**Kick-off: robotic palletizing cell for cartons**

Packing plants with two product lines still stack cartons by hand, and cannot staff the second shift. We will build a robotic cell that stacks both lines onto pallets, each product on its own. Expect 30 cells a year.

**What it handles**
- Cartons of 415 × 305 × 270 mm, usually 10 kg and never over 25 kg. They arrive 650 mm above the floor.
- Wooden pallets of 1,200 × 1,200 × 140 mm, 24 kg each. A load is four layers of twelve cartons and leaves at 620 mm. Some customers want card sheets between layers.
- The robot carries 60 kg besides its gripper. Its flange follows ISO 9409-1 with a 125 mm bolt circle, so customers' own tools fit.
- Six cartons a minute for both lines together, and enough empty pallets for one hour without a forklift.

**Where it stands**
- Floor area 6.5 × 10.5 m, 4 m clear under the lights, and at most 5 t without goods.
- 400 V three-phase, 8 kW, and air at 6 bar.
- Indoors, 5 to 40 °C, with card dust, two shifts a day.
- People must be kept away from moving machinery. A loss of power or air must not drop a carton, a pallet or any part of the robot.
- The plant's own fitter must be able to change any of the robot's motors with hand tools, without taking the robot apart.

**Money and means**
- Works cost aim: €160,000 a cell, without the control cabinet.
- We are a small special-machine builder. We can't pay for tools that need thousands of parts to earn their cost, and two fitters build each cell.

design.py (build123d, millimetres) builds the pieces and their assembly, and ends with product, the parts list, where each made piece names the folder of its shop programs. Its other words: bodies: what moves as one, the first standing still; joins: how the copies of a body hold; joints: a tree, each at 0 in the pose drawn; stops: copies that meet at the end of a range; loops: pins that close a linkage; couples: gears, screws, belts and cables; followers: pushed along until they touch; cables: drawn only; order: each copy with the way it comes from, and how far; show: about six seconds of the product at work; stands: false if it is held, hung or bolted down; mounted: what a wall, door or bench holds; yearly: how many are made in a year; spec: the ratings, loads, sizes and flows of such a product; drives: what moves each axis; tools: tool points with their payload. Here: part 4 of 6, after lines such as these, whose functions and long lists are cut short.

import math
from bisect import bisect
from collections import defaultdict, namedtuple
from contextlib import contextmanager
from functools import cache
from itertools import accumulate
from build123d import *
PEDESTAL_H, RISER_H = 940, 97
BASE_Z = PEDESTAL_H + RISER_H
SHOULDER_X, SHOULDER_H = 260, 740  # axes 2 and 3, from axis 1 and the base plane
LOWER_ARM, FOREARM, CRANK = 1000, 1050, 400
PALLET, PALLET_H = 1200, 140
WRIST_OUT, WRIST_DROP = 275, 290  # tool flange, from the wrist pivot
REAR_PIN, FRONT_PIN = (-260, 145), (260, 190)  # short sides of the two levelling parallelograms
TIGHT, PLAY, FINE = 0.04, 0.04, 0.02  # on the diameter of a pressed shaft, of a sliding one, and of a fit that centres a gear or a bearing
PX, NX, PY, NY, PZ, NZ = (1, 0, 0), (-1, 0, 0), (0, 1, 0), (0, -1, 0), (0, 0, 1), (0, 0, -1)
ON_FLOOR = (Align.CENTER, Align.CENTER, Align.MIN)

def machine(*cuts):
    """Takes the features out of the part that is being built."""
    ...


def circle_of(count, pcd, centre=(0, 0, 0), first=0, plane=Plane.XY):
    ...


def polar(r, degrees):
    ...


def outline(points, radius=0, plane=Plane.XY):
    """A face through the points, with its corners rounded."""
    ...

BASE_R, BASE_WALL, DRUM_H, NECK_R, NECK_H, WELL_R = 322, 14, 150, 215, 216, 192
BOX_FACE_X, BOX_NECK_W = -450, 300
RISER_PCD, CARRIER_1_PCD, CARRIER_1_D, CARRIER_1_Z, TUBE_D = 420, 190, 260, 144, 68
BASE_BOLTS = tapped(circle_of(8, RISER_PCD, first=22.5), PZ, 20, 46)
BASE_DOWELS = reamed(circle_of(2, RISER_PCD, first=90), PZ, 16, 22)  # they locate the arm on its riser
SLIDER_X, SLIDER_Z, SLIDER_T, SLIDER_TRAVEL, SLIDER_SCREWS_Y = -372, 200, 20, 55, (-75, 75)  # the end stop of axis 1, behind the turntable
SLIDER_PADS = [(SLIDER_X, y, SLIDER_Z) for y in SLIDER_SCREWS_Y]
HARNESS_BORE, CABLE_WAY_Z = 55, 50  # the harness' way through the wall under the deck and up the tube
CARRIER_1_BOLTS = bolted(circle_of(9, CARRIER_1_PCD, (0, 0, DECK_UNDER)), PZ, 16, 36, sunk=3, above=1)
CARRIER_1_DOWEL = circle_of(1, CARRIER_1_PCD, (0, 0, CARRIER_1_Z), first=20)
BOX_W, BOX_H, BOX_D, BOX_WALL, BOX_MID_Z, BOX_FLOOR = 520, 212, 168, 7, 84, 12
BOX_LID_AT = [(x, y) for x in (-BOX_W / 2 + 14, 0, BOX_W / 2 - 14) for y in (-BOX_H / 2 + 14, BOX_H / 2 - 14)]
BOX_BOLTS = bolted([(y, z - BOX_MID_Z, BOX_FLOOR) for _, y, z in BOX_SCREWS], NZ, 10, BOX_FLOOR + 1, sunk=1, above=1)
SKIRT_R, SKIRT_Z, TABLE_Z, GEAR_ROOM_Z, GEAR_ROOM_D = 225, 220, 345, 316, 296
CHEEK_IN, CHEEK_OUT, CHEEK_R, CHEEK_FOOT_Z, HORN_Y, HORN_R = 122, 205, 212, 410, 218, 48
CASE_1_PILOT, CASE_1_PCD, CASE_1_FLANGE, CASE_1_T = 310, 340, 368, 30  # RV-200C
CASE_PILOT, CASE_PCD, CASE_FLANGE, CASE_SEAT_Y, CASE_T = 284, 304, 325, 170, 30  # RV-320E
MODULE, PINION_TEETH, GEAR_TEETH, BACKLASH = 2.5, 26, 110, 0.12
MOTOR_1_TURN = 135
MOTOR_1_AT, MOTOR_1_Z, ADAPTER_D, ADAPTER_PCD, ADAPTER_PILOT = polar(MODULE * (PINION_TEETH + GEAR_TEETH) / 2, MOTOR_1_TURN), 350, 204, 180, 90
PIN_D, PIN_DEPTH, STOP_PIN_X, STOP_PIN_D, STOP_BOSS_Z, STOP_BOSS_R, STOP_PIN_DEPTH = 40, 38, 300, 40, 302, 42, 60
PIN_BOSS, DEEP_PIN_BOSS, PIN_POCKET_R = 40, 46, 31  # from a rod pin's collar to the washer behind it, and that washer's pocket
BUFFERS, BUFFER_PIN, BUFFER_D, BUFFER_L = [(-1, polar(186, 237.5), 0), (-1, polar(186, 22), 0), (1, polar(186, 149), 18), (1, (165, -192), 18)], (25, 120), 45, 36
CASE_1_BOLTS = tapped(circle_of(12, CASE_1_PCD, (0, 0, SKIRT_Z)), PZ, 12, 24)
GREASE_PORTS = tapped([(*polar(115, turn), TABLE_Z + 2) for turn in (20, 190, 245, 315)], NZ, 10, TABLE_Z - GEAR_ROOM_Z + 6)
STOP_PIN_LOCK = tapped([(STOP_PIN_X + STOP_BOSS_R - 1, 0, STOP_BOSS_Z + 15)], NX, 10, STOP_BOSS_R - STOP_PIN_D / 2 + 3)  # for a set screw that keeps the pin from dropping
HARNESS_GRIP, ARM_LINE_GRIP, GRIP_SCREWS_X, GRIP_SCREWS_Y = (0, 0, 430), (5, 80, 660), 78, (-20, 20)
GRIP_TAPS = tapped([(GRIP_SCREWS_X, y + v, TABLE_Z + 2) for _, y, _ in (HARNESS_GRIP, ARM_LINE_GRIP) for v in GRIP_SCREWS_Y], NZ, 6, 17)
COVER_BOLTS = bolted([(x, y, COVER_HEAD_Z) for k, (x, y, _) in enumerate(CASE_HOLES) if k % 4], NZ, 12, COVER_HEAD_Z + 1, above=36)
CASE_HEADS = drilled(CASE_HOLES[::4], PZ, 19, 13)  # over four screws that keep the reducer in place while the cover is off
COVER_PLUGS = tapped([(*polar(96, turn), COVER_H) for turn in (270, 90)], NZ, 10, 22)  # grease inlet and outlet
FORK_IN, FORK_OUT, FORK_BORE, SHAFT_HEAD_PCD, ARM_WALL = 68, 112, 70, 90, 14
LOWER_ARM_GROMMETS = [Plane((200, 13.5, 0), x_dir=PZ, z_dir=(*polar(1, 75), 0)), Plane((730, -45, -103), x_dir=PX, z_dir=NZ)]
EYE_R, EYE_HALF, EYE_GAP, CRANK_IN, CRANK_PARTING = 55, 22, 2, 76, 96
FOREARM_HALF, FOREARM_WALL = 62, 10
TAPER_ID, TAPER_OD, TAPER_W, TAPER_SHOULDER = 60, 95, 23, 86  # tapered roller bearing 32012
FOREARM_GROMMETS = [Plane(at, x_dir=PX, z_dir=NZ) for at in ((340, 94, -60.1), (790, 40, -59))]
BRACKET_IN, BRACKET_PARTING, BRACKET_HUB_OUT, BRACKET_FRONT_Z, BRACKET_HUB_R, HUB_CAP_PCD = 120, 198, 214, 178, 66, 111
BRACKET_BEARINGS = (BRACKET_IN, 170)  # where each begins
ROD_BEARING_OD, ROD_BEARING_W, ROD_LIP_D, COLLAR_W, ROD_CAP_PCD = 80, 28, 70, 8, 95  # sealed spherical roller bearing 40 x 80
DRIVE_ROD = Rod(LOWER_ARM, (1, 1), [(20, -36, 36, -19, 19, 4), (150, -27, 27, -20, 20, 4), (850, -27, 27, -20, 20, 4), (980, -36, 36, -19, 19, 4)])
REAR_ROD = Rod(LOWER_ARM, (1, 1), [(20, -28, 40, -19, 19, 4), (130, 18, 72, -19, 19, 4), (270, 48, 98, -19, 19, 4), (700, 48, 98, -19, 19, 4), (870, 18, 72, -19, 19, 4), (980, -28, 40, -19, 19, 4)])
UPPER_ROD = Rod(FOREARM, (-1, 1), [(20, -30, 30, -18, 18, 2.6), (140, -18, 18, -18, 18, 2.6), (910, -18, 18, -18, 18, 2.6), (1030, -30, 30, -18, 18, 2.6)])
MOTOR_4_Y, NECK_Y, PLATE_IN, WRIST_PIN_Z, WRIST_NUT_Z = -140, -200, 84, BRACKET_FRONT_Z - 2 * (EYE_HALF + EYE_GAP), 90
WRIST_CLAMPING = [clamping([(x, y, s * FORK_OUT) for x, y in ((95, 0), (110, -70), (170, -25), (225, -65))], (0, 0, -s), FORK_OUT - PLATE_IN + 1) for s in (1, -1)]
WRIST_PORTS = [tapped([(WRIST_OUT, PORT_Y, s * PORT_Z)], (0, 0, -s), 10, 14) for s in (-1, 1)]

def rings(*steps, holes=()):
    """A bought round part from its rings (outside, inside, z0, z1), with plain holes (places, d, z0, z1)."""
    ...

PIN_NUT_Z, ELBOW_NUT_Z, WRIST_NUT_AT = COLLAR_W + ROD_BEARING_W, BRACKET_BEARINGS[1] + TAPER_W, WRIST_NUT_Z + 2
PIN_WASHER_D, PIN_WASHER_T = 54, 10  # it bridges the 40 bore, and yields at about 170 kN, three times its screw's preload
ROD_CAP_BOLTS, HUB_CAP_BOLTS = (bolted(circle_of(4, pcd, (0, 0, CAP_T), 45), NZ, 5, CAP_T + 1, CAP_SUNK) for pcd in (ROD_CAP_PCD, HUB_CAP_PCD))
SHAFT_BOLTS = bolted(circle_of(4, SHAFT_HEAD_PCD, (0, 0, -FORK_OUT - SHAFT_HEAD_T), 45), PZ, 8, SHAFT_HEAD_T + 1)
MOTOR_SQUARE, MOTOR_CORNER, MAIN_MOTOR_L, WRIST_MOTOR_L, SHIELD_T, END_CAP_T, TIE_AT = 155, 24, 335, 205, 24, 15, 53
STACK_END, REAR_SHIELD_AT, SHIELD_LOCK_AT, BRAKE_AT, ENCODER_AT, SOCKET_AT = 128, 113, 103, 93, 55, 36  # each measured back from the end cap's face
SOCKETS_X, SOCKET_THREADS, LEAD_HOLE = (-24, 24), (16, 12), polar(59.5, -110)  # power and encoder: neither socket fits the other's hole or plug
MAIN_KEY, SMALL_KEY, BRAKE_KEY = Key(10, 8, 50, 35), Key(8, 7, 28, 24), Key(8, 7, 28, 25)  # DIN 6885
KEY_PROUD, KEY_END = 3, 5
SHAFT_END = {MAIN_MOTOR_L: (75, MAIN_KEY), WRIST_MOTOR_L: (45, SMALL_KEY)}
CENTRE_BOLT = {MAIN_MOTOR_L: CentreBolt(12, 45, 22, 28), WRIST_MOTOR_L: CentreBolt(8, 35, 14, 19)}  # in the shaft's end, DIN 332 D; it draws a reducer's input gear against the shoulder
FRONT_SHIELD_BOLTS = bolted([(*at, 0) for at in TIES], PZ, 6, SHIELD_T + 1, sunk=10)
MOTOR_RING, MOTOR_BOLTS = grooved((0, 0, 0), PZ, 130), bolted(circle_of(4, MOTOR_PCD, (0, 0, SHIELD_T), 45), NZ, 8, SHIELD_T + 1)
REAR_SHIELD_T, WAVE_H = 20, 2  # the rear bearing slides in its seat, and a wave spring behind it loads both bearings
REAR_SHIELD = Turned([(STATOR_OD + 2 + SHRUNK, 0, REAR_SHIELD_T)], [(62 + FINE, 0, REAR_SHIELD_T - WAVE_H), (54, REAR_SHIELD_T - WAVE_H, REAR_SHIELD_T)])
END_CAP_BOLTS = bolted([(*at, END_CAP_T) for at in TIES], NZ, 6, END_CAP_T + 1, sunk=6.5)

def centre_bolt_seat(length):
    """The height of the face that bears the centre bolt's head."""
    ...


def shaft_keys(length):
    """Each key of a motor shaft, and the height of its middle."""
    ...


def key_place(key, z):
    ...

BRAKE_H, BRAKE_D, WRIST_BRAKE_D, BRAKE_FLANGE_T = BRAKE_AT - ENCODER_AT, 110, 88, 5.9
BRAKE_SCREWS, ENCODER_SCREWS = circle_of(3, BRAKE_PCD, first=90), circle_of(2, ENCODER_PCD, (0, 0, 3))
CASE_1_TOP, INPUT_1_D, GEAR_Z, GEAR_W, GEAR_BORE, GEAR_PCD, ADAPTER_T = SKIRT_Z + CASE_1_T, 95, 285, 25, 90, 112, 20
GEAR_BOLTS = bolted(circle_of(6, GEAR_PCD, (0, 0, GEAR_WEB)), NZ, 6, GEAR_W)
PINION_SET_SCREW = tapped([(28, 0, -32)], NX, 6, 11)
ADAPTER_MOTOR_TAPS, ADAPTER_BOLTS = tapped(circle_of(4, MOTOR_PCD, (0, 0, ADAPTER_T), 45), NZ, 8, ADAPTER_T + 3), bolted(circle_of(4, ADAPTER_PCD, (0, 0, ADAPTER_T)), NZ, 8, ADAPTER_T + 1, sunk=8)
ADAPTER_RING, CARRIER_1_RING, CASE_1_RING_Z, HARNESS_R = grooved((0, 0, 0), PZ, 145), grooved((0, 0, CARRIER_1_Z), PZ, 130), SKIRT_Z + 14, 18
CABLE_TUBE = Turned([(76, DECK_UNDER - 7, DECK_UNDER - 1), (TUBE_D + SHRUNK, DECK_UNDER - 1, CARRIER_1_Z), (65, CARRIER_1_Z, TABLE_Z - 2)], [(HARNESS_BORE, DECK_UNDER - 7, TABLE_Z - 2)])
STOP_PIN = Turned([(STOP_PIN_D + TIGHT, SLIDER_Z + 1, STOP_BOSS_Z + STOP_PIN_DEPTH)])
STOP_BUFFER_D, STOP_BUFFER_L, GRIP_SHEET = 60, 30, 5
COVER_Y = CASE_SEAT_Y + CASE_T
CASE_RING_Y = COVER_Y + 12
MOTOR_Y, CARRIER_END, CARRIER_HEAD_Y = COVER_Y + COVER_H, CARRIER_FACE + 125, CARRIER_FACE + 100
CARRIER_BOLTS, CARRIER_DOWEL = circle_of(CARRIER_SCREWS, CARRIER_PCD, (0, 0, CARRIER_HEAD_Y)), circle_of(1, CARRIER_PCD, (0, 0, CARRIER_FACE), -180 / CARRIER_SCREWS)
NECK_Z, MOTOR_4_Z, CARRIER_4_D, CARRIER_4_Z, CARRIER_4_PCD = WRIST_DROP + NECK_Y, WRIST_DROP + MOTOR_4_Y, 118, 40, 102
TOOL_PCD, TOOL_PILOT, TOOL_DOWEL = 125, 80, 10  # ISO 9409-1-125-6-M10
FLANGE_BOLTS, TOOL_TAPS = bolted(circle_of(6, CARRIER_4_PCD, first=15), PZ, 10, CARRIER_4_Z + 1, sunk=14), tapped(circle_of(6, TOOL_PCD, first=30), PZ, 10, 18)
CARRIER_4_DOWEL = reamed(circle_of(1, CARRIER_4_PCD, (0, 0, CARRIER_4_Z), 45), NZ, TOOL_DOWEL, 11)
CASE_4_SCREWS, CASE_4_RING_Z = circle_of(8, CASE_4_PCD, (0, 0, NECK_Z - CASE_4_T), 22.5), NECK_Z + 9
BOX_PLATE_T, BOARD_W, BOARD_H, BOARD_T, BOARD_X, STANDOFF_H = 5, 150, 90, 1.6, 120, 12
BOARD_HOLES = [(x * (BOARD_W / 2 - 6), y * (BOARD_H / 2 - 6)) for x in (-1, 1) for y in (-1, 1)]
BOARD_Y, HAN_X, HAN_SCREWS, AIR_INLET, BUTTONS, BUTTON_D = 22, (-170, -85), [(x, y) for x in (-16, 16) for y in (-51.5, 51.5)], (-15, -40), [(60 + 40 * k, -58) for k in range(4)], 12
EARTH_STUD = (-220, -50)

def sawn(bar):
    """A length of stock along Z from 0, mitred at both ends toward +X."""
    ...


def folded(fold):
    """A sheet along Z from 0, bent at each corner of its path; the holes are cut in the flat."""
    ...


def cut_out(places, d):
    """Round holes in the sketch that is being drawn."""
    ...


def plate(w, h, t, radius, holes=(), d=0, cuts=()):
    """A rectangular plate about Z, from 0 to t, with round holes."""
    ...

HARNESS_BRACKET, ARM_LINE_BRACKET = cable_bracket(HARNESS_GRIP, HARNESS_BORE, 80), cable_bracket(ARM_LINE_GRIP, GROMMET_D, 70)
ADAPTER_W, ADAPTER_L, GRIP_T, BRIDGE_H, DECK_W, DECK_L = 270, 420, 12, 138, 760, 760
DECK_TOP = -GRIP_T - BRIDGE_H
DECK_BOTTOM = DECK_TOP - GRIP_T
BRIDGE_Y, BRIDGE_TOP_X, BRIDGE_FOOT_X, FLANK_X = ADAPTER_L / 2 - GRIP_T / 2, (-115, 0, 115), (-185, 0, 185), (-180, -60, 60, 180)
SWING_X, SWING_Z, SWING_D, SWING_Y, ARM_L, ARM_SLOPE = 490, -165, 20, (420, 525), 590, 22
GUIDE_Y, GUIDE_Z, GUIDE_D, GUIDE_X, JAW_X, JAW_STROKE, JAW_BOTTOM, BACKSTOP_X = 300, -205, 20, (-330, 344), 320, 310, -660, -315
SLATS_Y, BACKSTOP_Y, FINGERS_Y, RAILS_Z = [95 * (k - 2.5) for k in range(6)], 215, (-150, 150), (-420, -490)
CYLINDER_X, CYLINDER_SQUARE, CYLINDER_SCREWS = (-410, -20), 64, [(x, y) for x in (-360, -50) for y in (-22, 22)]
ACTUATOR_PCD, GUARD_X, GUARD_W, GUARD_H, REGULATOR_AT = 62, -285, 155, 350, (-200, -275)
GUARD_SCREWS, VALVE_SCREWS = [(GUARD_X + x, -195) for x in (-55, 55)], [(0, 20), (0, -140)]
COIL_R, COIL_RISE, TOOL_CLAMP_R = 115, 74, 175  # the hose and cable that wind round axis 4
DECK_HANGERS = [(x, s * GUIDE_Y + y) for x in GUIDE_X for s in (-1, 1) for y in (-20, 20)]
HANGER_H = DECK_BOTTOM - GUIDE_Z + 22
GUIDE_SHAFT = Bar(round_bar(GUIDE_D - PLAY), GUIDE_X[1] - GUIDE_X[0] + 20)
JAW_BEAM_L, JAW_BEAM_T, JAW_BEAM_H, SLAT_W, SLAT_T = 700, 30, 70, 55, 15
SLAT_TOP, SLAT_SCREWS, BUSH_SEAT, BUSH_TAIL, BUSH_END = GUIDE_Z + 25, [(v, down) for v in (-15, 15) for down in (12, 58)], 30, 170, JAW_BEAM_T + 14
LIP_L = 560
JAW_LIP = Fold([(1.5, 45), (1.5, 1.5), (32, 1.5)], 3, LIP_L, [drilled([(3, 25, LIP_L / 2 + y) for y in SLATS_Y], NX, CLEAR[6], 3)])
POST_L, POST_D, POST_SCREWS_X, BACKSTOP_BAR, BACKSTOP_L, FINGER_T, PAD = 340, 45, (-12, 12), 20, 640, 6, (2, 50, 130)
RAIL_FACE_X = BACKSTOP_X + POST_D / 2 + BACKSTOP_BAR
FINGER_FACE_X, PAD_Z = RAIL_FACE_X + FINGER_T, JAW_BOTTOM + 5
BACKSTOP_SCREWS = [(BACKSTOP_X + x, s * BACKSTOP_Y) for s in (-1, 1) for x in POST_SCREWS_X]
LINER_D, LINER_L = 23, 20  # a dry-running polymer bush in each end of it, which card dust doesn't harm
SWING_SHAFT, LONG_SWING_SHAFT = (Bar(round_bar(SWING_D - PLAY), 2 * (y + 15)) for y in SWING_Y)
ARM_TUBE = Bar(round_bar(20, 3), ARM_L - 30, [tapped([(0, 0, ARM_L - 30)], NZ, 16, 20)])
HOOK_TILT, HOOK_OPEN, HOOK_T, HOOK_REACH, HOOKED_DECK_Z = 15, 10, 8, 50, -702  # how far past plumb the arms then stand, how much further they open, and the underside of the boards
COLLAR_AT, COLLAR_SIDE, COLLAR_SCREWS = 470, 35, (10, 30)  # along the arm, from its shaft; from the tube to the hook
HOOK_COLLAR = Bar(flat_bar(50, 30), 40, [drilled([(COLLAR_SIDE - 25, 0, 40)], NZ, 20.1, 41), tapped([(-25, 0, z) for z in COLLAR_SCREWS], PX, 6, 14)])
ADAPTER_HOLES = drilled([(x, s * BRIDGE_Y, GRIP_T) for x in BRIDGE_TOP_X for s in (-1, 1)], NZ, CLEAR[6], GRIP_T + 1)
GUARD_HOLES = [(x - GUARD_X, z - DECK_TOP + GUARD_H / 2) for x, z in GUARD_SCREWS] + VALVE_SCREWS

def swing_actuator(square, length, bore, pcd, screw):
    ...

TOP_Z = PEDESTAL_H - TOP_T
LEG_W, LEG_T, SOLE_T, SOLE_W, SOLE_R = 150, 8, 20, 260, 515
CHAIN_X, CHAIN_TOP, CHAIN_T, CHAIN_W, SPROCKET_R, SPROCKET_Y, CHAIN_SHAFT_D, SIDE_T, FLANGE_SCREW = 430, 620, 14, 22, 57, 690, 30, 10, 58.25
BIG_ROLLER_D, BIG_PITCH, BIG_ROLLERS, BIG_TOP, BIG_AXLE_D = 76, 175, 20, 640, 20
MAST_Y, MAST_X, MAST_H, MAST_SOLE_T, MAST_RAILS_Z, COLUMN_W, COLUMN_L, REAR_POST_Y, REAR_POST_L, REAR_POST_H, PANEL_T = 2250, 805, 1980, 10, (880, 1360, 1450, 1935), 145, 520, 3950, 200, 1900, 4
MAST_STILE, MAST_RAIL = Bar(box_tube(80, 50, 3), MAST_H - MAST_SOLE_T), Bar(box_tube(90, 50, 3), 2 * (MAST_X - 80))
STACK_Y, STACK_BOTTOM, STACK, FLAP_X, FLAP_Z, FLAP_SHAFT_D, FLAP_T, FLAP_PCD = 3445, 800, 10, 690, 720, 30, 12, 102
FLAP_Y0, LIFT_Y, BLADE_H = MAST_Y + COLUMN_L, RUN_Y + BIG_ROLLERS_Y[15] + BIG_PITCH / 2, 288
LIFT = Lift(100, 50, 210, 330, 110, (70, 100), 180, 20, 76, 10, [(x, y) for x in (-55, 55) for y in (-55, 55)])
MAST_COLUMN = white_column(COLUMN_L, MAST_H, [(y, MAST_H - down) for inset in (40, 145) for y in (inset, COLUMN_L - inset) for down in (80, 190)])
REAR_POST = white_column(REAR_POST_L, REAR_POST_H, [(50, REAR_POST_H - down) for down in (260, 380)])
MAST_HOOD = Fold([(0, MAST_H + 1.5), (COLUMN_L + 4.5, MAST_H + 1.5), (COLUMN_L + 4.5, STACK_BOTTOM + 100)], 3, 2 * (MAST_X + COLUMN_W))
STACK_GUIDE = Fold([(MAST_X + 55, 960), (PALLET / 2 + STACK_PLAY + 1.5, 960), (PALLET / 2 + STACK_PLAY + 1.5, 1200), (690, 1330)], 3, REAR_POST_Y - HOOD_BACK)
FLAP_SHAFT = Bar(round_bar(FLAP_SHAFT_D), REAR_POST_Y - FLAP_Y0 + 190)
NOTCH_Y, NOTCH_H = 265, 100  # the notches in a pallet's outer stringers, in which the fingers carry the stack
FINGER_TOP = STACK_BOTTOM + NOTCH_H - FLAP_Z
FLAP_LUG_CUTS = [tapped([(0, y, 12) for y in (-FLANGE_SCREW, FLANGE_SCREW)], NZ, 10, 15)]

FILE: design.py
def make_guard_frame():
    """The face of the mast's frame, with its two rounded windows."""
    low, high = MAST_RAILS_Z[0] - 45, MAST_H
    with BuildPart() as face:
        with BuildSketch():
            with Locations((0, (low + high) / 2)):
                Rectangle(2 * MAST_X - 12, high - low - 12)
            for z0, z1 in zip(MAST_RAILS_Z[::2], MAST_RAILS_Z[1::2]):
                with Locations((0, (z0 + z1) / 2)):
                    RectangleRounded(MAST_RAIL.length, z1 - z0 - 90, 50, mode=Mode.SUBTRACT)
        extrude(amount=2)
    return face.part


def make_stack_guide():
    return folded(STACK_GUIDE)


def make_mast_column():
    return folded(MAST_COLUMN)


def make_rear_post():
    return folded(REAR_POST)


def make_mast_hood():
    return folded(MAST_HOOD)


def make_mast_sole():
    return plate(COLUMN_W + 100, COLUMN_L + 100, MAST_SOLE_T, 10, [(0, s * (COLUMN_L / 2 + 25)) for s in (-1, 1)], 18)


def make_rear_post_sole():
    return plate(COLUMN_W + 40, REAR_POST_L + 100, MAST_SOLE_T, 10, [(0, s * (REAR_POST_L / 2 + 25)) for s in (-1, 1)], 18)


def make_flap_lug():
    """Carries a flap shaft's bearing or its actuator."""
    with BuildPart() as lug:
        with BuildSketch():
            add(outline([(-70, -48), (-20, -78), (230, -78), (230, 78), (-70, 78)], 12))
            with Locations((-60, 0)):
                SlotCenterToCenter(120, 36, mode=Mode.SUBTRACT)
            cut_out(circle_of(4, FLAP_PCD, first=45), 12)
        extrude(amount=12)
        machine(*FLAP_LUG_CUTS)
    return lug.part


def make_flap_shaft():
    return sawn(FLAP_SHAFT)


def make_flap_finger():
    """X points at the stack, whose weight holds the finger against its actuator's stop"""
    with BuildPart() as finger:
        with BuildSketch():
            add(outline([(-28, -28), (28, -28), (78, 120), (78, FINGER_TOP - 25), (130, FINGER_TOP - 25), (130, FINGER_TOP), (30, FINGER_TOP), (-28, 20)], 5))
            cut_out([(0, 0)], FLAP_SHAFT_D + 0.4)
        extrude(amount=FLAP_T)
    return finger.part


def make_flap_actuator():
    return swing_actuator(120, 130, 50, FLAP_PCD, 10)


def make_flap_hub():
    return rings((50, FLAP_SHAFT_D - TIGHT, 1, 140))


def make_lift_table():
    return plate(500, 4 * BIG_PITCH + 40, 12, 10, LIFT.screws, 12)


def make_lift_blade():
    with BuildPart() as blade:
        extrude(outline([(-240, 0), (240, 0), (560, BLADE_H - 70), (560, BLADE_H), (-560, BLADE_H), (-560, BLADE_H - 70)], 8), 12)
    return blade.part


# ================================================================ what the cell works on
BOARD_THICK, CARTON, CARTON_PITCH, CARTONS_Y, EMPTY_PALLET_Y = 22, (415, 305, 270), (420, 315), (-3466, -1600), 1450


def make_pallet():
    with BuildPart() as pallet:
        with Locations((0, 0, PALLET_H - BOARD_THICK)), GridLocations(0, (PALLET - 120) / 8, 1, 9):
            Box(PALLET, 120, BOARD_THICK, align=ON_FLOOR)
        with GridLocations(PALLET - 50, 0, 2, 1):
            Box(50, PALLET, PALLET_H - BOARD_THICK, align=ON_FLOOR)
        with Locations((0, 0, NOTCH_H)), GridLocations(0, 2 * NOTCH_Y, 1, 2):
            Box(PALLET, 240, NOTCH_H, align=(Align.CENTER, Align.CENTER, Align.MAX), mode=Mode.SUBTRACT)
        with GridLocations(CHAIN_X, 0, 3, 1):  # runners, on which it rides the rollers and chains
            Box(50, PALLET, PALLET_H - BOARD_THICK, align=ON_FLOOR)
            Box(145, PALLET, BOARD_THICK, align=ON_FLOOR)
    return pallet.part


def make_carton():
    with BuildPart() as carton:
        Box(*CARTON, align=ON_FLOOR)
        chamfer(carton.edges(), 3)
        with Locations((0, 0, CARTON[2])):
            Box(CARTON[0], 3, 4, mode=Mode.SUBTRACT)  # where the flaps meet
    return carton.part


def make_carton_layer():
    with BuildPart() as layer:
        with Locations((0, 0, 4)):
            Box(3 * CARTON_PITCH[0] - 20, 4 * CARTON_PITCH[1] - 20, CARTON[2] - 8, align=ON_FLOOR)
        with GridLocations(*CARTON_PITCH, 3, 4):
            Box(*CARTON, align=ON_FLOOR)
    return layer.part


# ================================================================ where each copy stands, on which body, and when it goes in
PLACES, BODIES, STEPS = defaultdict(list), defaultdict(list, cell=[]), [[]]
JOINS, JOINTS, COUPLES, FOLLOWERS, LOOPS, DRIVES, STOPS, CABLES, MOUNTED = ([] for _ in range(9))
HERE = Location()


def point(frame, at=(0, 0, 0)):
    return [round(v, 4) for v in (frame * Pos(*at)).position]


def heading(frame, way):
    return [round(v, 6) for v in (frame * Pos(*way)).position - frame.position]


def facing(at, x_dir, z_dir):
    return Plane(at, x_dir=x_dir, z_dir=z_dir).location


def side_view(x, z, y=0, turn=0):
    """The frame of a link or plate that stands upright, with its Z toward the viewer."""
    return facing((x, y, z), PX, NY) * Rot(0, 0, turn)


def name_copy(piece, body, place):
    PLACES[piece].append(place)
    BODIES[body].append(f"{piece}-{len(PLACES[piece])}")
    return BODIES[body][-1]


def put(piece, body, places, way=PZ, travel=60, join=None, **step):
    """Copies of a piece that come from way (in their own frames); join: (kind, *copies) that each is joined to."""
    places = places if isinstance(places, list) else [places]
    names, together = [name_copy(piece, body, place) for place in places], defaultdict(list)
    for name, place in zip(names, places):
        together[tuple(heading(place, way))].append(name)
        JOINS.extend([name, other, join[0]] for other in (join or ())[1:])
    STEPS[-1].extend({"put": copies, **(step or {"from": list(toward), "travel": travel})} for toward, copies in together.items())
    return names[0] if len(names) == 1 else names


def put_unit(parts, frame, way=PZ, travel=60, **step):
    """The parts (piece, body) or (piece, body, turn) of one bought unit, which go in together."""
    names = [name_copy(piece, body, frame * Rot(0, 0, *(turn or [0]))) for piece, body, *turn in parts]
    STEPS[-1].append({"put": names, **(step or {"from": heading(frame, way), "travel": travel})})
    return names


@contextmanager
def group(name, frame=HERE, way=PZ, travel=100, **step):
    """What is built aside, and then goes in as one."""
    STEPS.append([])
    yield
    steps = STEPS.pop()
    name = f"{name} {sum(map(len, PLACES.values()))}"
    STEPS[-1] += [{"group": name, "steps": steps}, {"put": ["@" + name], **(step or {"from": heading(frame, way), "travel": travel})}]


def screws(size, length, body, frame, places, way, kind="Screw", **step):
    return put(f"{kind} M{size}x{length}", body, [frame * Plane(at, z_dir=-Vector(way)).location for at in places], travel=length + 3, **step)


def bolt_up(holes, length, body, frame, size=None, **step):
    """A screw in each hole of a feature."""
    sunk = holes.more[0] if holes.kind == "bolt" else 0
    return screws(size or holes.d, length, body, frame, [tuple(Vector(at) + Vector(holes.way) * sunk) for at in holes.places], holes.way, **step)


def radial(at):
    """The place at, with X pointing away from the Z axis."""
    return facing(at, (*at[:2], 0), PZ)


def hinge(name, on, moves, frame, way=PZ, **more):
    JOINTS.append({"name": name, "type": "hinge", "on": on, "moves": moves, "at": point(frame), "axis": heading(frame, way), **more})


def slide(name, on, moves, frame, way, **more):
    JOINTS.append({"name": name, "type": "slide", "on": on, "moves": moves, "at": point(frame), "axis": heading(frame, way), **more})


def bearing(number, frame, inside, outside, way, shaft=None, housing=None, travel=50):
    inner, outer = put_unit([(f"Bearing {number} inner", inside), (f"Bearing {number} outer", outside)], frame, way, travel)
    JOINS.extend([ring, seat_of, "press"] for ring, seat_of in ((inner, shaft), (outer, housing)) if seat_of)
    return inner, outer


def cable(d, finish, *runs):
    """runs: (body, frame, points). A point is (x, y, z), or that and the direction in which the cable passes it; else it heads from the last point to the next."""
    spots = [(body, point(frame, at[:3]), at[3:] and heading(frame, at[3])) for body, frame, points in runs for at in points]
    along = lambda k: (Vector(spots[k + 1][1]) - Vector(spots[k][1])).normalized() + (Vector(spots[k][1]) - Vector(spots[k - 1][1])).normalized()
    CABLES.append({"d": d, "finish": finish, "through": [[body, at, [round(v, 3) for v in Vector(way or along(k)).normalized()]] for k, (body, at, way) in enumerate(spots)]})


# ---------------------------------------------------------------- pedestal
def set_pedestal():
    with group("pedestal"):
        top = put("Pedestal top", "cell", Pos(0, 0, TOP_Z))
        riser = put("Riser", "cell", Pos(0, 0, PEDESTAL_H), join=("weld", top))
        for turn in range(45, 360, 90):
            leg = Rot(0, 0, turn) * facing((0, LEG_W / 2, 0), PX, NY)
            with group("leg", way=NZ):
                first = put("Leg side", "cell", leg, join=("weld", top))
                skins = [put(skin, "cell", leg * Pos(0, 0, LEG_T), travel=20, join=("weld", first)) for skin in ("Leg outer skin", "Leg inner skin")]
                second = put("Leg side", "cell", leg * Pos(0, 0, LEG_W - LEG_T), join=("weld", top, *skins))
                MOUNTED.append(put("Pedestal sole", "cell", Rot(0, 0, turn) * Pos(SOLE_R, 0, 0), NZ, join=("weld", first, second)))
    put("Dowel 16x40", "cell", [Pos(x, y, BASE_Z - 20) for x, y, _ in BASE_DOWELS.places], join=("press", riser))


# ---------------------------------------------------------------- the arm
BASE = Pos(0, 0, BASE_Z)
SHOULDER_Z = BASE_Z + SHOULDER_H
SHOULDER, ELBOW, WRIST = side_view(SHOULDER_X, SHOULDER_Z), side_view(SHOULDER_X, SHOULDER_Z + LOWER_ARM), side_view(SHOULDER_X + FOREARM, SHOULDER_Z + LOWER_ARM)
LOWER = SHOULDER * Rot(0, 0, 90)
FAR_SHOULDER = facing((SHOULDER_X, 0, SHOULDER_Z), NX, PY)
TOOL = Pos(SHOULDER_X + FOREARM + WRIST_OUT, 0, SHOULDER_Z + LOWER_ARM - WRIST_DROP)
BOX = facing((BOX_FACE_X, 0, BASE_Z + BOX_MID_Z), NY, NX)
BOX_PLATE = BOX * Pos(0, 0, BOX_D)
BOARD = BOX_PLATE * Pos(BOARD_X, BOARD_Y, 0) * Rot(0, 180, 0)
ADAPTER = BASE * Pos(*MOTOR_1_AT, MOTOR_1_Z)
MOTORS = {1: ADAPTER * Pos(0, 0, ADAPTER_T) * Rot(0, 0, -90), 2: FAR_SHOULDER * Pos(0, 0, MOTOR_Y), 3: SHOULDER * Pos(0, 0, MOTOR_Y), 4: TOOL * Pos(0, 0, MOTOR_4_Z) * Rot(0, 0, 180)}
MOTOR_LENGTHS = {1: MAIN_MOTOR_L, 2: MAIN_MOTOR_L, 3: MAIN_MOTOR_L, 4: WRIST_MOTOR_L}
WRIST_CLAMP, TOOL_CLAMP = WRIST * Pos(*WRIST_CLAMPING[1].places[1][:2], 2 - FORK_OUT) * Rot(0, 0, -60) * Rot(180, 0, 0), TOOL * Pos(0, -TOOL_CLAMP_R, 0) * Rot(0, 0, 180)
CORD, SIGNAL, HOSE, EARTH = "black rubber", "#2f4f3a plastic", "#c8ccd0 plastic", "#9acd32 plastic"
RATIO_1, MAIN_RATIO, RATIO_4 = 34.86, 185, 81
GEAR_TURN = MOTOR_1_TURN - 90 / GEAR_TEETH  # brings a tooth into the pinion's gap


def build_motor(axis, body):
    """A servo motor on the bench; gives its stator and rotor."""
    at, length, spin = MOTORS[axis], MOTOR_LENGTHS[axis], f"rotor {axis}"
    kind, (out_key, _), back = "Main" if length == MAIN_MOTOR_L else "Wrist", shaft_keys(length)[0], lambda z: at * Pos(0, 0, length - z)
    shield = put("Front shield", body, at)
    with group("rotor", at, travel=115):
        shaft = put(f"{kind} motor shaft", spin, at)
        rotor = put(f"{kind} rotor", spin, at, travel=length - 60, join=("glue", shaft))
        bearing("6208", at * Pos(0, 0, 10), spin, body, NZ, shaft, shield, 110)
        bearing("6206", back(REAR_SHIELD_AT), spin, body, PZ, shaft, travel=90)
        put("Key 8x7x28", spin, at * key_place(*shaft_keys(length)[1]), join=("press", shaft))
    put("Seal 40x55x8", body, at * Pos(0, 0, -4), NZ, 85, ("press", shield))
    put(f"Key {out_key.w}x{out_key.h}x{out_key.length}", spin, at * key_place(*shaft_keys(length)[0]), travel=12, join=("press", shaft))
    with group("stator", at, travel=length):
        housing = put(f"{kind} motor housing", body, at)
        stator = put(f"{kind} stator", body, at, travel=length, join=("glue", housing))
    bolt_up(FRONT_SHIELD_BOLTS, 25, body, at)
    put("O-ring 130x2", body, at * Pos(0, 0, MOTOR_RING.depth / 2), NZ, 85)
    put("Wave spring", body, back(BRAKE_AT + 2 * WAVE_H), travel=110)
    put("Rear shield", body, back(REAR_SHIELD_AT), travel=110, join=("press", housing))
    screws(6, 10, body, back(SHIELD_LOCK_AT), [(0, -REAR_SHIELD.outside[0][0] / 2 - 10, 0)], PY, "Set screw")
    brake, clamped, screw, lead_r = ("Brake", BRAKE_H, 45, 48) if kind == "Main" else ("Wrist brake", BRAKE_FLANGE_T, 16, 41.5)
    put_unit([(f"{brake} body", body), (f"{brake} disc", spin)], back(BRAKE_AT), travel=90)
    screws(5, screw, body, back(BRAKE_AT - clamped), BRAKE_SCREWS, NZ)
    _, hub = put_unit([("Encoder body", body), ("Encoder hub", spin)], back(ENCODER_AT), travel=50)
    JOINS.append([hub, shaft, "press"])
    screws(3, 8, body, back(ENCODER_AT), ENCODER_SCREWS, NZ)
    for socket, x in zip(("Motor socket", "Encoder socket"), SOCKETS_X):
        put(socket, body, at * Plane((x, -MOTOR_SQUARE / 2, length - SOCKET_AT), z_dir=NY).location, travel=15)
    put("Motor end cap", body, back(END_CAP_T), travel=20)
    bolt_up(END_CAP_BOLTS, 20, body, back(END_CAP_T))
    hinge(spin, body, spin, at * Pos(0, 0, 19))
    power, signal = ((x, 4 - MOTOR_SQUARE / 2, length - SOCKET_AT, PY) for x in SOCKETS_X)
    cable(5, CORD, (body, at, [power, (*LEAD_HOLE, length - ENCODER_AT, NZ), (*LEAD_HOLE, length - STACK_END, NZ)]))
    cable(3, CORD, (body, at, [power, (*polar(lead_r, -115), length - ENCODER_AT, NZ)]))
    cable(4, SIGNAL, (body, at, [signal, (12, -26.4, length - SOCKET_AT, (-0.4, 1, 0))]))
    return [stator, rotor], shaft


def build_rod(piece, body, frame, rod, carriers):
    """A rod with its bearings, pins and caps; carriers: the body and the copy that take each pin."""
    copy = put(piece, body, frame)
    for x, cap_side, (carrier, link) in zip((0, rod.length), rod.caps, carriers):
        eye = frame * Pos(x, 0, 0) * Rot(0 if cap_side > 0 else 180, 0, 0)
        pin_at = eye * Pos(0, 0, -EYE_HALF - EYE_GAP)
        inner, _ = bearing("22208", pin_at * Pos(0, 0, COLLAR_W), carrier, body, PZ, housing=copy)
        pin = put("Rod pin", carrier, pin_at, NZ, 55, ("press", inner))
        if link:
            JOINS.append([pin, link, "press"])
        put("Thrust washer", carrier, pin_at, NZ, PIN_DEPTH + 5)
        put("Lock nut KMK7", carrier, pin_at * Pos(0, 0, PIN_NUT_Z), travel=20)
        put("Rod cap", body, eye * Pos(0, 0, EYE_HALF), travel=20)
        bolt_up(ROD_CAP_BOLTS, 12, body, eye * Pos(0, 0, EYE_HALF))


def draw_pins_home(frame, rod, *carriers):
    """A washer and a screw behind each pin of a rod; carriers: the body that takes the pin, and the depth of its boss."""
    for x, cap_side, (body, depth) in zip((0, rod.length), rod.caps, carriers):
        back = frame * Pos(x, 0, -cap_side * (EYE_HALF + EYE_GAP + depth)) * Rot(180 if cap_side > 0 else 0, 0, 0)
        put("Pin washer", body, back, travel=55)
        screws(12, 35, body, back, [(0, 0, PIN_WASHER_T)], NZ)


def set_swivel():
    base = put("Base", "cell", BASE)
    screws(20, 200, "cell", Pos(0, 0, TOP_Z), BASE_BOLTS.places, PZ)
    put("Dowel 12x28", "cell", BASE * radial(CARRIER_1_DOWEL[0]) * Pos(0, 0, -14), join=("press", base), travel=100)
    with group("turntable", travel=150):
        carrier, case, gear_hub = put_unit([("Swivel reducer carrier", "cell"), ("Swivel reducer case", "turntable"), ("Swivel reducer input", "centre gear", GEAR_TURN)], BASE)
        put("O-ring 130x2", "cell", BASE * Pos(0, 0, CARRIER_1_Z + CARRIER_1_RING.depth / 2), NZ, 10)
        put("O-ring 305x3", "turntable", BASE * Pos(0, 0, CASE_1_RING_Z), in_place="opened")
        gear = put("Centre gear", "centre gear", BASE * Rot(0, 0, GEAR_TURN))
        bolt_up(GEAR_BOLTS, 30, "centre gear", BASE * Rot(0, 0, GEAR_TURN))
        with group("table", travel=130):
            table = put("Turntable", "turntable", BASE)
            put("Seal 65x85x10", "turntable", BASE * Pos(0, 0, GEAR_ROOM_Z + 2), NZ, 120, ("press", table))
            pin = put("Stop pin", "turntable", BASE * Pos(STOP_PIN_X, 0, 0), NZ, STOP_PIN_DEPTH + 10, ("press", table))
            screws(10, 12, "turntable", BASE, [(STOP_PIN_X + (STOP_PIN_D + TIGHT) / 2 + 12, 0, STOP_PIN_LOCK.places[0][2])], NX, "Set screw")
            buffer = put("Stop buffer", "turntable", BASE * Pos(STOP_PIN_X, 0, STOP_PIN.outside[0][1]), NZ, STOP_BUFFER_L + 5, ("press", pin))
            screws(10, 12, "turntable", BASE * Pos(0, 0, -2), GREASE_PORTS.places, NZ, "Set screw")
        screws(12, 50, "turntable", BASE * Pos(0, 0, -CASE_1_T), CASE_1_BOLTS.places, PZ)
    bolt_up(CARRIER_1_BOLTS, 55, "cell", BASE)
    cable_tube = put("Cable tube", "cell", BASE, NZ, 520, ("press", base))
    put("Tube bush", "cell", [BASE * Pos(0, 0, CABLE_TUBE.outside[-1][2]), BASE * Pos(0, 0, CABLE_TUBE.outside[0][1]) * Rot(180, 0, 0)], travel=30, join=("press", cable_tube))
    put("Harness grommet", "cell", BASE * facing((-NECK_R + 1.5, 0, CABLE_WAY_Z), NZ, PX), NZ, 25, ("press", base))
    at = BASE * Pos(SLIDER_X, 0, SLIDER_Z)
    slider = put("Stop slider", "swivel stop", at * Rot(0, 0, -90), travel=30)
    guides = put("Shoulder screw", "cell", [BASE * Pos(*at) for at in SLIDER_PADS], travel=65)
    slide("swivel stop", "cell", "swivel stop", at, PY, range=[-SLIDER_TRAVEL, SLIDER_TRAVEL])
    STOPS.extend({"joint": "swivel stop", "at": end, "between": [slider, guide]} for end, guide in zip((SLIDER_TRAVEL, -SLIDER_TRAVEL), guides))
    FOLLOWERS.append({"joint": "swivel stop", "between": [slider, buffer], "pushed": True})
    hinge("axis 1", "cell", "turntable", BASE * Pos(0, 0, SKIRT_Z), range=[-180, 180])
    hinge("centre gear", "turntable", "centre gear", BASE * Pos(0, 0, CASE_1_TOP + 4))
    COUPLES.append({"follows": "centre gear", "drive": "axis 1", "ratio": RATIO_1 - 1, "between": [gear_hub, case], "unit": True})
    return table, gear


def fit_table():
    """The adapter of motor 1 and the harness' two brackets."""
    with group("adapter", travel=30):
        put("Motor adapter", "turntable", ADAPTER)
        put("O-ring 145x2", "turntable", ADAPTER * Pos(0, 0, ADAPTER_RING.depth / 2), NZ, 20)
    bolt_up(ADAPTER_BOLTS, 25, "turntable", ADAPTER)
    for piece, fold, grommet, at, way in (("Harness bracket", HARNESS_BRACKET, "Harness grommet", Pos(*HARNESS_GRIP), NZ), ("Arm line bracket", ARM_LINE_BRACKET, "Arm grommet", facing(ARM_LINE_GRIP, PY, NZ), PZ)):
        with group("cable bracket", travel=650):
            bracket = put(piece, "turntable", BASE * side_view(0, 0, at.position.Y + fold.length / 2))
            put(grommet, "turntable", BASE * at, way, 25, ("press", bracket))
    screws(6, 20, "turntable", BASE * Pos(0, 0, GRIP_SHEET), GRIP_TAPS.places, NZ)


def fit_input_gear(piece, axis, frame):
    """A reducer's input gear goes onto its motor, and into the reducer with it."""
    length, spin = MOTOR_LENGTHS[axis], f"rotor {axis}"
    gear = put(piece, spin, frame, NZ, SHAFT_END[length][0] + 5)
    screws(*CENTRE_BOLT[length][:2], spin, MOTORS[axis], [(0, 0, centre_bolt_seat(length))], PZ)
    return gear


def bolt_motor(axis, body):
    bolt_up(MOTOR_BOLTS, 40, body, MOTORS[axis])


def set_swivel_motor(gear):
    with group("motor 1", path=[[0, 0, 100], [-200, 300, 0]]):
        by, _ = build_motor(1, "turntable")
        pinion = put("Pinion", "rotor 1", MOTORS[1], NZ, 90)
        screws(6, 6, "rotor 1", MOTORS[1], [(MAIN_KEY.shaft / 2 + KEY_PROUD + 6, 0, PINION_SET_SCREW.places[0][2])], NX, "Set screw")
    bolt_motor(1, "turntable")
    COUPLES.append({"follows": "rotor 1", "drive": "centre gear", "ratio": -GEAR_TEETH / PINION_TEETH, "between": [pinion, gear]})
    DRIVES.append({"joint": "axis 1", "by": by, "rated": 1950, "peak": 4900, "speed": 120, "brake": True})


def set_shoulder_drive(axis, frame, body, link, turn, limits, after):
    put("Dowel 12x28", body, frame * Rot(0, 0, turn) * radial(CARRIER_DOWEL[0]) * Pos(0, 0, -14), travel=120, join=("press", link))
    carrier, _ = put_unit([("Main reducer carrier", body, turn), ("Main reducer case", "turntable")], frame, travel=120)
    screws(16, 130, body, frame * Rot(0, 0, turn), CARRIER_BOLTS, NZ)
    cover = frame * Pos(0, 0, COVER_Y)
    screws(12, 50, "turntable", cover, CASE_HEADS.places, NZ)
    put("O-ring 255x3", "turntable", frame * Pos(0, 0, CASE_RING_Y), in_place="opened")
    put("Gearbox cover", "turntable", cover, travel=50)
    bolt_up(COVER_BOLTS, 70, "turntable", cover)
    screws(10, 12, "turntable", cover, COVER_PLUGS.places, NZ, "Set screw")
    with group(f"motor {axis}", frame, travel=125):
        by, _ = build_motor(axis, "turntable")
        gear = fit_input_gear("Main reducer input", axis, frame)
    bolt_motor(axis, "turntable")
    hinge(f"axis {axis}", "turntable", body, facing(point(frame, (0, 0, CASE_SEAT_Y)), PX, PY), range=limits, after=after)
    COUPLES.append({"follows": f"rotor {axis}", "drive": f"axis {axis}", "ratio": MAIN_RATIO * heading(frame, PZ)[1], "between": [gear, carrier], "unit": True})
    DRIVES.append({"joint": f"axis {axis}", "by": by, "rated": 3100, "peak": 7000, "speed": 97, "brake": True})  # 20 N m at 3000 rpm and 45 at peak, at 85% efficiency; through the parallelogram, full load asks 2650 N m of axis 2 and 1710 of axis 3


def set_buffers(table):
    for side, (x, z), sunk in BUFFERS:
        at = BASE * Plane((SHOULDER_X + x, side * (CHEEK_OUT - sunk - BUFFER_PIN[1]), SHOULDER_H + z), z_dir=(0, side, 0)).location
        pin = put("Buffer pin", "turntable", at, travel=BUFFER_PIN[1] + 30, join=("press", table))
        put("Buffer", "turntable", at, NZ, BUFFER_L + 5, ("press", pin))


def set_taper_pair(frame, starts, spacer, inside, link_body, link, shaft=None):
    """Two tapered bearings back to back, with their spacer; gives the cones."""
    first = bearing("32012", frame * Pos(0, 0, starts[0]), inside, link_body, NZ, shaft, link)[0]
    put(spacer, inside, frame, travel=110)
    return [first, bearing("32012", frame * Pos(0, 0, starts[1]), inside, link_body, PZ, shaft, link)[0]]


def set_fork_shaft(kind, frame, body, fork, inner_rings):
    shaft = put(f"{kind} shaft", body, frame, NZ, 340, ("press", fork, *inner_rings))
    bolt_up(SHAFT_BOLTS, 25, body, frame)
    put(f"{kind} sleeve", body, frame, travel=150, join=("press", fork))
    return shaft


def close_hub(frame, nut_z, cap_z, shaft_body, cap_body):
    put("Lock nut KMK11", shaft_body, frame * Pos(0, 0, nut_z), travel=35)
    put("Hub cap", cap_body, frame * Pos(0, 0, cap_z), travel=20)
    bolt_up(HUB_CAP_BOLTS, 12, cap_body, frame * Pos(0, 0, cap_z))

def set_wrist_drive():
    with group("wrist reducer", way=NZ, travel=70):
        carrier, _ = put_unit([("Wrist reducer carrier", "tool"), ("Wrist reducer case", "wrist")], TOOL)
        put("O-ring 131x3", "wrist", TOOL * Pos(0, 0, CASE_4_RING_Z), in_place="opened")
    screws(6, 30, "wrist", TOOL, CASE_4_SCREWS, PZ)
    with group("motor 4", path=[[0, 0, 92], [300, 0, 0]]):
        by, _ = build_motor(4, "wrist")
        gear = fit_input_gear("Wrist reducer input", 4, TOOL * Rot(0, 0, 180))
    bolt_motor(4, "wrist")
    for port in WRIST_PORTS:
        screws(10, 12, "wrist", WRIST, port.places, port.way, "Set screw")
    put("Dowel 10x20", "tool", TOOL * radial(CARRIER_4_DOWEL.places[0]) * Rot(180, 0, 0) * Pos(0, 0, -10), PZ, 20, ("press", carrier))
    flange = put("Tool flange", "tool", TOOL, NZ, 30)
    bolt_up(FLANGE_BOLTS, 40, "tool", TOOL)
    put("Hose clamp", "wrist", WRIST_CLAMP, travel=20)
    screws(6, 35, "wrist", WRIST_CLAMP, [(0, 0, PLATE_IN + 2 - FORK_OUT)], PZ)
    hinge("axis 4", "wrist", "tool", TOOL * Pos(0, 0, NECK_Z - 10), range=[-360, 360])
    COUPLES.append({"follows": "rotor 4", "drive": "axis 4", "ratio": RATIO_4, "between": [gear, carrier], "unit": True})
    DRIVES.append({"joint": "axis 4", "by": by, "rated": 270, "peak": 800, "speed": 220, "brake": True})
    return flange


def set_connector_box():
    put("Connector box", "cell", BOX, travel=30)
    bolt_up(BOX_BOLTS, 25, "cell", BOX)
    with group("connector plate", BOX, travel=60):
        put("Connector plate", "cell", BOX_PLATE)
        outside = BOX_PLATE * Pos(0, 0, BOX_PLATE_T)
        for x in HAN_X:
            put("Harness socket", "cell", outside * Pos(x, 0, 0), travel=25)
            screws(4, 10, "cell", outside * Pos(x, 0, 4), HAN_SCREWS, NZ)
        put("Air inlet", "cell", outside * Pos(*AIR_INLET), travel=15)
        put("Brake button", "cell", [outside * Pos(*at) for at in BUTTONS], travel=25)
        put("Thin nut M12", "cell", [BOX_PLATE * Pos(*at) * Rot(180, 0, 0) for at in (AIR_INLET, *BUTTONS)], travel=25)
        screws(6, 16, "cell", outside, [EARTH_STUD], NZ)
        put("Nut M6", "cell", BOX_PLATE * Pos(*EARTH_STUD) * Rot(180, 0, 0), travel=15)
        put("Standoff", "cell", [BOARD * Pos(*at) for at in BOARD_HOLES], travel=10)
        put("Measurement board", "cell", BOARD * Pos(0, 0, STANDOFF_H), travel=20)
        screws(3, 6, "cell", BOARD * Pos(0, 0, STANDOFF_H + BOARD_T), BOARD_HOLES, NZ)
    screws(6, 16, "cell", BOX_PLATE * Pos(0, 0, BOX_PLATE_T), BOX_LID_AT, NZ)


def set_arm():
    table, gear = set_swivel()
    fit_table()
    crank, lower_arm = put("Crank", "crank", SHOULDER, PY, 400), put("Lower arm", "lower arm", LOWER, PX, 400)
    set_buffers(table)
    set_shoulder_drive(2, FAR_SHOULDER, "lower arm", lower_arm, 90, [-45, 90], {"axis 3": 22.5})
    set_shoulder_drive(3, SHOULDER, "crank", crank, 0, [-20, 120], {"axis 2": 50})
    with group("forearm", travel=200):
        forearm = put("Forearm", "forearm", ELBOW)
        inner = {body: set_taper_pair(at, (-FOREARM_HALF, FOREARM_HALF - TAPER_W), "Forearm spacer", body, "forearm", forearm) for body, at in (("lower arm", ELBOW), ("wrist", WRIST))}
    elbow_shaft = set_fork_shaft("Elbow", ELBOW, "lower arm", lower_arm, inner["lower arm"])
    wrist = put("Wrist housing", "wrist", WRIST, PX, 200)
    set_fork_shaft("Wrist", WRIST, "wrist", wrist, inner["wrist"])
    close_hub(WRIST, WRIST_NUT_AT, FORK_OUT, "wrist", "wrist")
    upper, rear, drive = ELBOW * Pos(*FRONT_PIN, BRACKET_FRONT_Z - EYE_HALF - EYE_GAP), SHOULDER * Pos(*REAR_PIN, HORN_Y + EYE_GAP + EYE_HALF) * Rot(0, 0, 90), SHOULDER * Pos(-CRANK, 0, 0) * Rot(0, 0, 90) * Rot(180, 0, 0)
    with group("upper rod", upper, travel=60):
        build_rod("Upper rod", "upper rod", upper, UPPER_ROD, [("bracket", "Elbow bracket-1"), ("wrist", wrist)])
    with group("bracket", ELBOW, travel=110):
        bracket = put("Elbow bracket", "bracket", ELBOW)
        set_taper_pair(ELBOW, BRACKET_BEARINGS, "Bracket spacer", "lower arm", "bracket", bracket, elbow_shaft)
    close_hub(ELBOW, ELBOW_NUT_Z, BRACKET_HUB_OUT, "lower arm", "bracket")
    with group("rear rod", rear, travel=60):
        build_rod("Rear rod", "rear rod", rear, REAR_ROD, [("turntable", table), ("bracket", bracket)])
    with group("drive rod", drive, travel=140):
        build_rod("Drive rod", "drive rod", drive, DRIVE_ROD, [("crank", crank), ("forearm", forearm)])
    draw_pins_home(upper, UPPER_ROD, ("bracket", PIN_BOSS), ("wrist", DEEP_PIN_BOSS))
    draw_pins_home(rear, REAR_ROD, ("turntable", DEEP_PIN_BOSS), ("bracket", PIN_BOSS))
    draw_pins_home(drive, DRIVE_ROD, ("crank", DEEP_PIN_BOSS), ("forearm", PIN_BOSS))
    hinge("elbow", "lower arm", "forearm", ELBOW, NZ)
    hinge("bracket", "lower arm", "bracket", ELBOW * Pos(0, 0, 160), NZ)
    hinge("wrist pivot", "forearm", "wrist", WRIST, NZ)
    for body, on, to, frame, rod in (("drive rod", "crank", "forearm", drive, DRIVE_ROD), ("rear rod", "turntable", "bracket", rear, REAR_ROD), ("upper rod", "bracket", "wrist", upper, UPPER_ROD)):
        hinge(body, on, body, frame)
        LOOPS.append({"between": [body, to], "at": point(frame, (rod.length, 0, 0)), "axis": list(PY)})
    for body, link, frame, planes in (("lower arm", lower_arm, LOWER, LOWER_ARM_GROMMETS), ("forearm", forearm, ELBOW, FOREARM_GROMMETS)):
        put("Arm grommet", body, [frame * plane.location for plane in planes], travel=25, join=("press", link))
    set_swivel_motor(gear)
    set_connector_box()
    return set_wrist_drive()


# ---------------------------------------------------------------- the gripper
def set_jaw():
    hangers = [TOOL * Pos(x, s * GUIDE_Y, DECK_BOTTOM - HANGER_H) for x in GUIDE_X for s in (-1, 1)]
    hanger = put("Shaft hanger", "tool", hangers, NZ)
    beam = TOOL * side_view(JAW_X - JAW_BEAM_T / 2, GUIDE_Z - 10, JAW_BEAM_L / 2)
    cylinder, rod = name_copy("Clamp cylinder", "tool", TOOL * Pos(0, 0, GUIDE_Z)), name_copy("Clamp rod", "jaw", TOOL * Plane((JAW_X - JAW_BEAM_T, 0, GUIDE_Z), z_dir=PX).location)
    STEPS[-1].append({"put": [cylinder, rod], "from": list(NZ), "travel": 80})
    with group("jaw", way=NZ):
        carriage = put("Jaw beam", "jaw", beam)
        bush = put("Guide bush", "jaw", [TOOL * Plane((JAW_X - JAW_BEAM_T, s * GUIDE_Y, GUIDE_Z), z_dir=PX).location for s in (-1, 1)], travel=BUSH_TAIL + BUSH_END, join=("press", carriage))
        for s, sleeve in zip((-1, 1), bush):
            ends = [TOOL * Plane((JAW_X - JAW_BEAM_T + x, s * GUIDE_Y, GUIDE_Z), z_dir=way).location for x, way in ((BUSH_END, NX), (-BUSH_TAIL, PX))]
            put("Guide liner", "jaw", ends, NZ, LINER_L + 5, ("press", sleeve))
        slats = put("Jaw slat", "jaw", [TOOL * Pos(JAW_X + SLAT_T / 2, y, JAW_BOTTOM) for y in SLATS_Y], PX, 20)
        screws(6, 30, "jaw", TOOL, [(JAW_X + SLAT_T, y + v, SLAT_TOP - down) for y in SLATS_Y for v, down in SLAT_SCREWS], NX)
        for y, slat in list(zip(SLATS_Y, slats))[1:-1]:
            put("Grip pad", "jaw", TOOL * Pos(JAW_X - PAD[0], y, PAD_Z), NX, 10, ("glue", slat))
        lip = TOOL * side_view(JAW_X + SLAT_T, JAW_BOTTOM - 3, LIP_L / 2)
        put("Jaw lip", "jaw", lip, PX, 60)
        bolt_up(JAW_LIP.holes[0], 12, "jaw", lip, 6)
    screws(12, 50, "jaw", TOOL, [(JAW_X, 0, GUIDE_Z)], NX)
    put("Guide shaft", "tool", [TOOL * Plane((GUIDE_X[0] - 10, s * GUIDE_Y, GUIDE_Z), z_dir=PX).location for s in (-1, 1)], travel=GUIDE_SHAFT.length + 40)
    for at in hangers:
        screws(6, 10, "tool", at, [(0, 0, 22 - GUIDE_SHAFT.section["d"] / 2 - 10)], PZ, "Set screw")
    slide("clamp", "tool", "jaw", TOOL * Pos(JAW_X, 0, GUIDE_Z), NX, range=[0, JAW_STROKE])
    STOPS.extend([{"joint": "clamp", "at": 0, "between": [bush[0], hanger[2]]}, {"joint": "clamp", "at": JAW_STROKE, "between": [carriage, cylinder]}])
    DRIVES.append({"joint": "clamp", "by": [cylinder, rod], "rated": 990, "peak": 1150, "speed": 400})


def over_deck(side, s, k):
    """A hose's way from the valves, up through a window of the deck and along its top to one corner."""
    n = 3 * (side > 0) + k + (s < 0) / 2
    across = [(-225 + 7 * k, -40, -140), (-242 + 7 * k, 190, -140, PY)] if s > 0 else [(-245, -40, -140, NX), (-320, -110, -140, NY)] if side < 0 else [(-120, -30, -140, PX), (230, -185, -140)]
    return [(-275 + 8 * n, -347, -335 - 8 * (s < 0), PY), (-255 + 8 * n, -200, -280), (-235 + 8 * n, -110, -165), *across, *[(-170, 250 - 7 * k, -140, PX), (300, 250 - 7 * k, -140, PX)] * (side > 0 < s), (side * 385, s * (290 - 10 * k), -140)]


def set_suction_arms(side, arm_y, flanks):
    body = "left arms" if side < 0 else "right arms"
    axis = TOOL * side_view(side * SWING_X, SWING_Z)
    for s, flank in zip((-1, 1), flanks):
        put("Swing bush", "tool", TOOL * Plane((side * SWING_X, s * DECK_L / 2, SWING_Z), z_dir=(0, s, 0)).location, travel=30, join=("press", flank))
    by = put_unit([("Swing actuator", "tool"), ("Swing hub", body)], axis * Pos(0, 0, -DECK_L / 2), travel=40)
    screws(6, 25, "tool", axis, circle_of(4, ACTUATOR_PCD, (0, 0, -DECK_L / 2 - GRIP_T), 45), PZ)
    piece, shaft = ("Swing shaft", SWING_SHAFT) if side < 0 else ("Long swing shaft", LONG_SWING_SHAFT)
    put(piece, body, axis * Pos(0, 0, -shaft.length / 2), NZ, shaft.length, ("press", by[1]))
    along = polar(1, 180 + ARM_SLOPE if side > 0 else -ARM_SLOPE)
    for s in (-1, 1):
        arm = TOOL * facing((side * SWING_X, s * arm_y, SWING_Z), (0, side, 0), (along[0], 0, along[1])) * Pos(0, 0, -22)
        with group("suction arm", arm, (s * side, 0, 0), 90):
            hub = put("Arm hub", body, arm)
            arm_tube = put("Arm tube", body, arm * Pos(0, 0, 50), travel=40, join=("glue", hub))
            collar = arm * Rot(0, 0, 90 - 90 * s * side) * Pos(25 - COLLAR_SIDE, 0, 22 + COLLAR_AT)
            put("Hook collar", body, collar, travel=130, join=("glue", arm_tube))
            hook = TOOL * facing((side * SWING_X, s * (arm_y - COLLAR_SIDE - HOOK_T / 2) + side * HOOK_T / 2, SWING_Z), (side, 0, 0), (0, -side, 0))
            put("Pallet hook", body, hook * Rot(0, 0, ARM_SLOPE - 90 - HOOK_TILT), (0, 0, s * side), 20)
            screws(6, 20, body, collar * Pos(-HOOK_T, 0, 0), HOOK_COLLAR.cuts[1].places, PX)
            put("Suction cup", body, arm * Pos(0, 0, 50 + ARM_TUBE.length), travel=20)
            put("Hose fitting", body, arm * Plane((0, 20, 47), z_dir=PY).location, travel=10)
        screws(8, 10, body, arm, [(0, 0, 22 - shaft.section["d"] / 2 - 10)], PZ, "Set screw")
        cable(6, HOSE, ("tool", TOOL, [*over_deck(side, s, 0), (side * 425, s * 355, -190), (side * 430, s * (DECK_L / 2 + 10), -232)]), (body, arm, [(0, 34, 47, NY)]))
    for k in (1, 2):
        cable(6, HOSE, ("tool", TOOL, [*over_deck(side, 1, k), (side * (SWING_X - 36), 365 - 22 * k, -145, (side, 0, 0))]))
    hinge(body, "tool", body, axis, (0, 0, side), range=[0, 90 - ARM_SLOPE + HOOK_TILT + HOOK_OPEN])  # at the middle position the arms hang plumb, for a slip sheet; at the end the hooks are open
    DRIVES.append({"joint": body, "by": by, "rated": 10, "peak": 12, "speed": 120})


def set_gripper(flange):
    under = TOOL * Pos(0, 0, -GRIP_T)
    put("Tool spigot", "tool", TOOL, NZ, 20)
    put("Dowel 10x20", "tool", TOOL * Rot(180, 0, 0) * Pos(TOOL_PCD / 2, 0, -10), PZ, 20, ("press", flange))
    put("Adapter plate", "tool", under, NZ, 25)
    screws(10, 25, "tool", under, TOOL_TAPS.places, PZ)
    put("Hose clamp", "tool", TOOL_CLAMP, path=[[0, 0, 10], [0, -100, 0]])
    screws(6, 20, "tool", TOOL_CLAMP, [(0, 0, -GRIP_T)], PZ)
    put("Bridge cheek", "tool", [TOOL * side_view(0, DECK_TOP, s * BRIDGE_Y + GRIP_T / 2) for s in (-1, 1)], NY, 30)
    bolt_up(ADAPTER_HOLES, 25, "tool", under, 6)
    with group("deck", way=NZ):
        put("Gripper deck", "tool", TOOL * Pos(0, 0, DECK_BOTTOM))
        set_jaw()
        with group("backstop", way=NZ):
            put("Backstop post", "tool", [TOOL * Pos(BACKSTOP_X, s * BACKSTOP_Y, DECK_BOTTOM - POST_L) for s in (-1, 1)])
            put("Backstop rail", "tool", [TOOL * side_view(RAIL_FACE_X - BACKSTOP_BAR / 2, z, BACKSTOP_L / 2) for z in RAILS_Z], PX, 30)
            screws(8, 35, "tool", TOOL, [(RAIL_FACE_X, s * BACKSTOP_Y, z) for s in (-1, 1) for z in RAILS_Z], NX)
            for y in FINGERS_Y:
                finger = put("Backstop finger", "tool", TOOL * Pos(RAIL_FACE_X + FINGER_T / 2, y, JAW_BOTTOM) * Rot(0, 0, 180), NX, 30)
                put("Grip pad", "tool", TOOL * Pos(FINGER_FACE_X, y, PAD_Z), PX, 10, ("glue", finger))
            screws(8, 20, "tool", TOOL, [(FINGER_FACE_X, y, z) for y in FINGERS_Y for z in RAILS_Z], NX)
        screws(6, 25, "tool", TOOL, [(*at, DECK_TOP) for at in DECK_HANGERS + CYLINDER_SCREWS], NZ)
        screws(8, 25, "tool", TOOL, [(*at, DECK_TOP) for at in BACKSTOP_SCREWS], NZ)
        put("Regulator", "tool", TOOL * Pos(*REGULATOR_AT, DECK_TOP), travel=20)
    screws(6, 25, "tool", TOOL, [(x, s * BRIDGE_Y, DECK_BOTTOM) for x in BRIDGE_FOOT_X for s in (-1, 1)], PZ)
    flanks = []
    for s in (-1, 1):
        flanks.append(put("Gripper flank", "tool", TOOL * side_view(0, 0, s * DECK_L / 2 + GRIP_T * (s > 0)), (0, 0, -s), 20))
        screws(6, 25, "tool", TOOL, [(x, s * (DECK_L / 2 + GRIP_T), DECK_TOP - GRIP_T / 2) for x in FLANK_X], (0, -s, 0))
    guard = TOOL * side_view(GUARD_X, DECK_TOP - GUARD_H / 2, -DECK_L / 2 - GRIP_T)
    with group("valves", guard, travel=60):
        put("Valve plate", "tool", guard)
        put("Valve terminal", "tool", guard * Rot(0, 180, 0))
        screws(6, 16, "tool", guard * Pos(0, 0, 5), VALVE_SCREWS, NZ)
    screws(6, 16, "tool", guard * Pos(0, 0, 5), GUARD_HOLES[:2], NZ)
    for side, arm_y in zip((-1, 1), SWING_Y):
        set_suction_arms(side, arm_y, flanks)


# ---------------------------------------------------------------- the arm's harness
def up_the_swivel(start, turn):
    """From the connector box, under the base's deck and up the cable tube, where the cables lie in a ring. One grommet grips them in the base and one on the turntable, which holds them
    on the axis and clear of the tube: the half turn of axis 1 spreads over the 550 between the two, in lines rated for 360 degrees a metre, and no twist or pull reaches a plug."""
    (u, v), (x, y, z), bend, grip = polar(HARNESS_R, turn), point(BASE.inverse() * start), 58, HARNESS_GRIP[2]
    return [("cell", BASE, [(x, y, z, PX), (BOX_FACE_X, 0.3 * y + v, 70 - u), (-290, v, CABLE_WAY_Z - u, PX), (-bend, v, CABLE_WAY_Z - u, PX), (u, v, CABLE_WAY_Z + bend, PZ), (u, v, CARRIER_1_Z, PZ)]),
            ("turntable", BASE, [(u, v, grip - 4, PZ), (u, v, grip + 16, PZ)])]
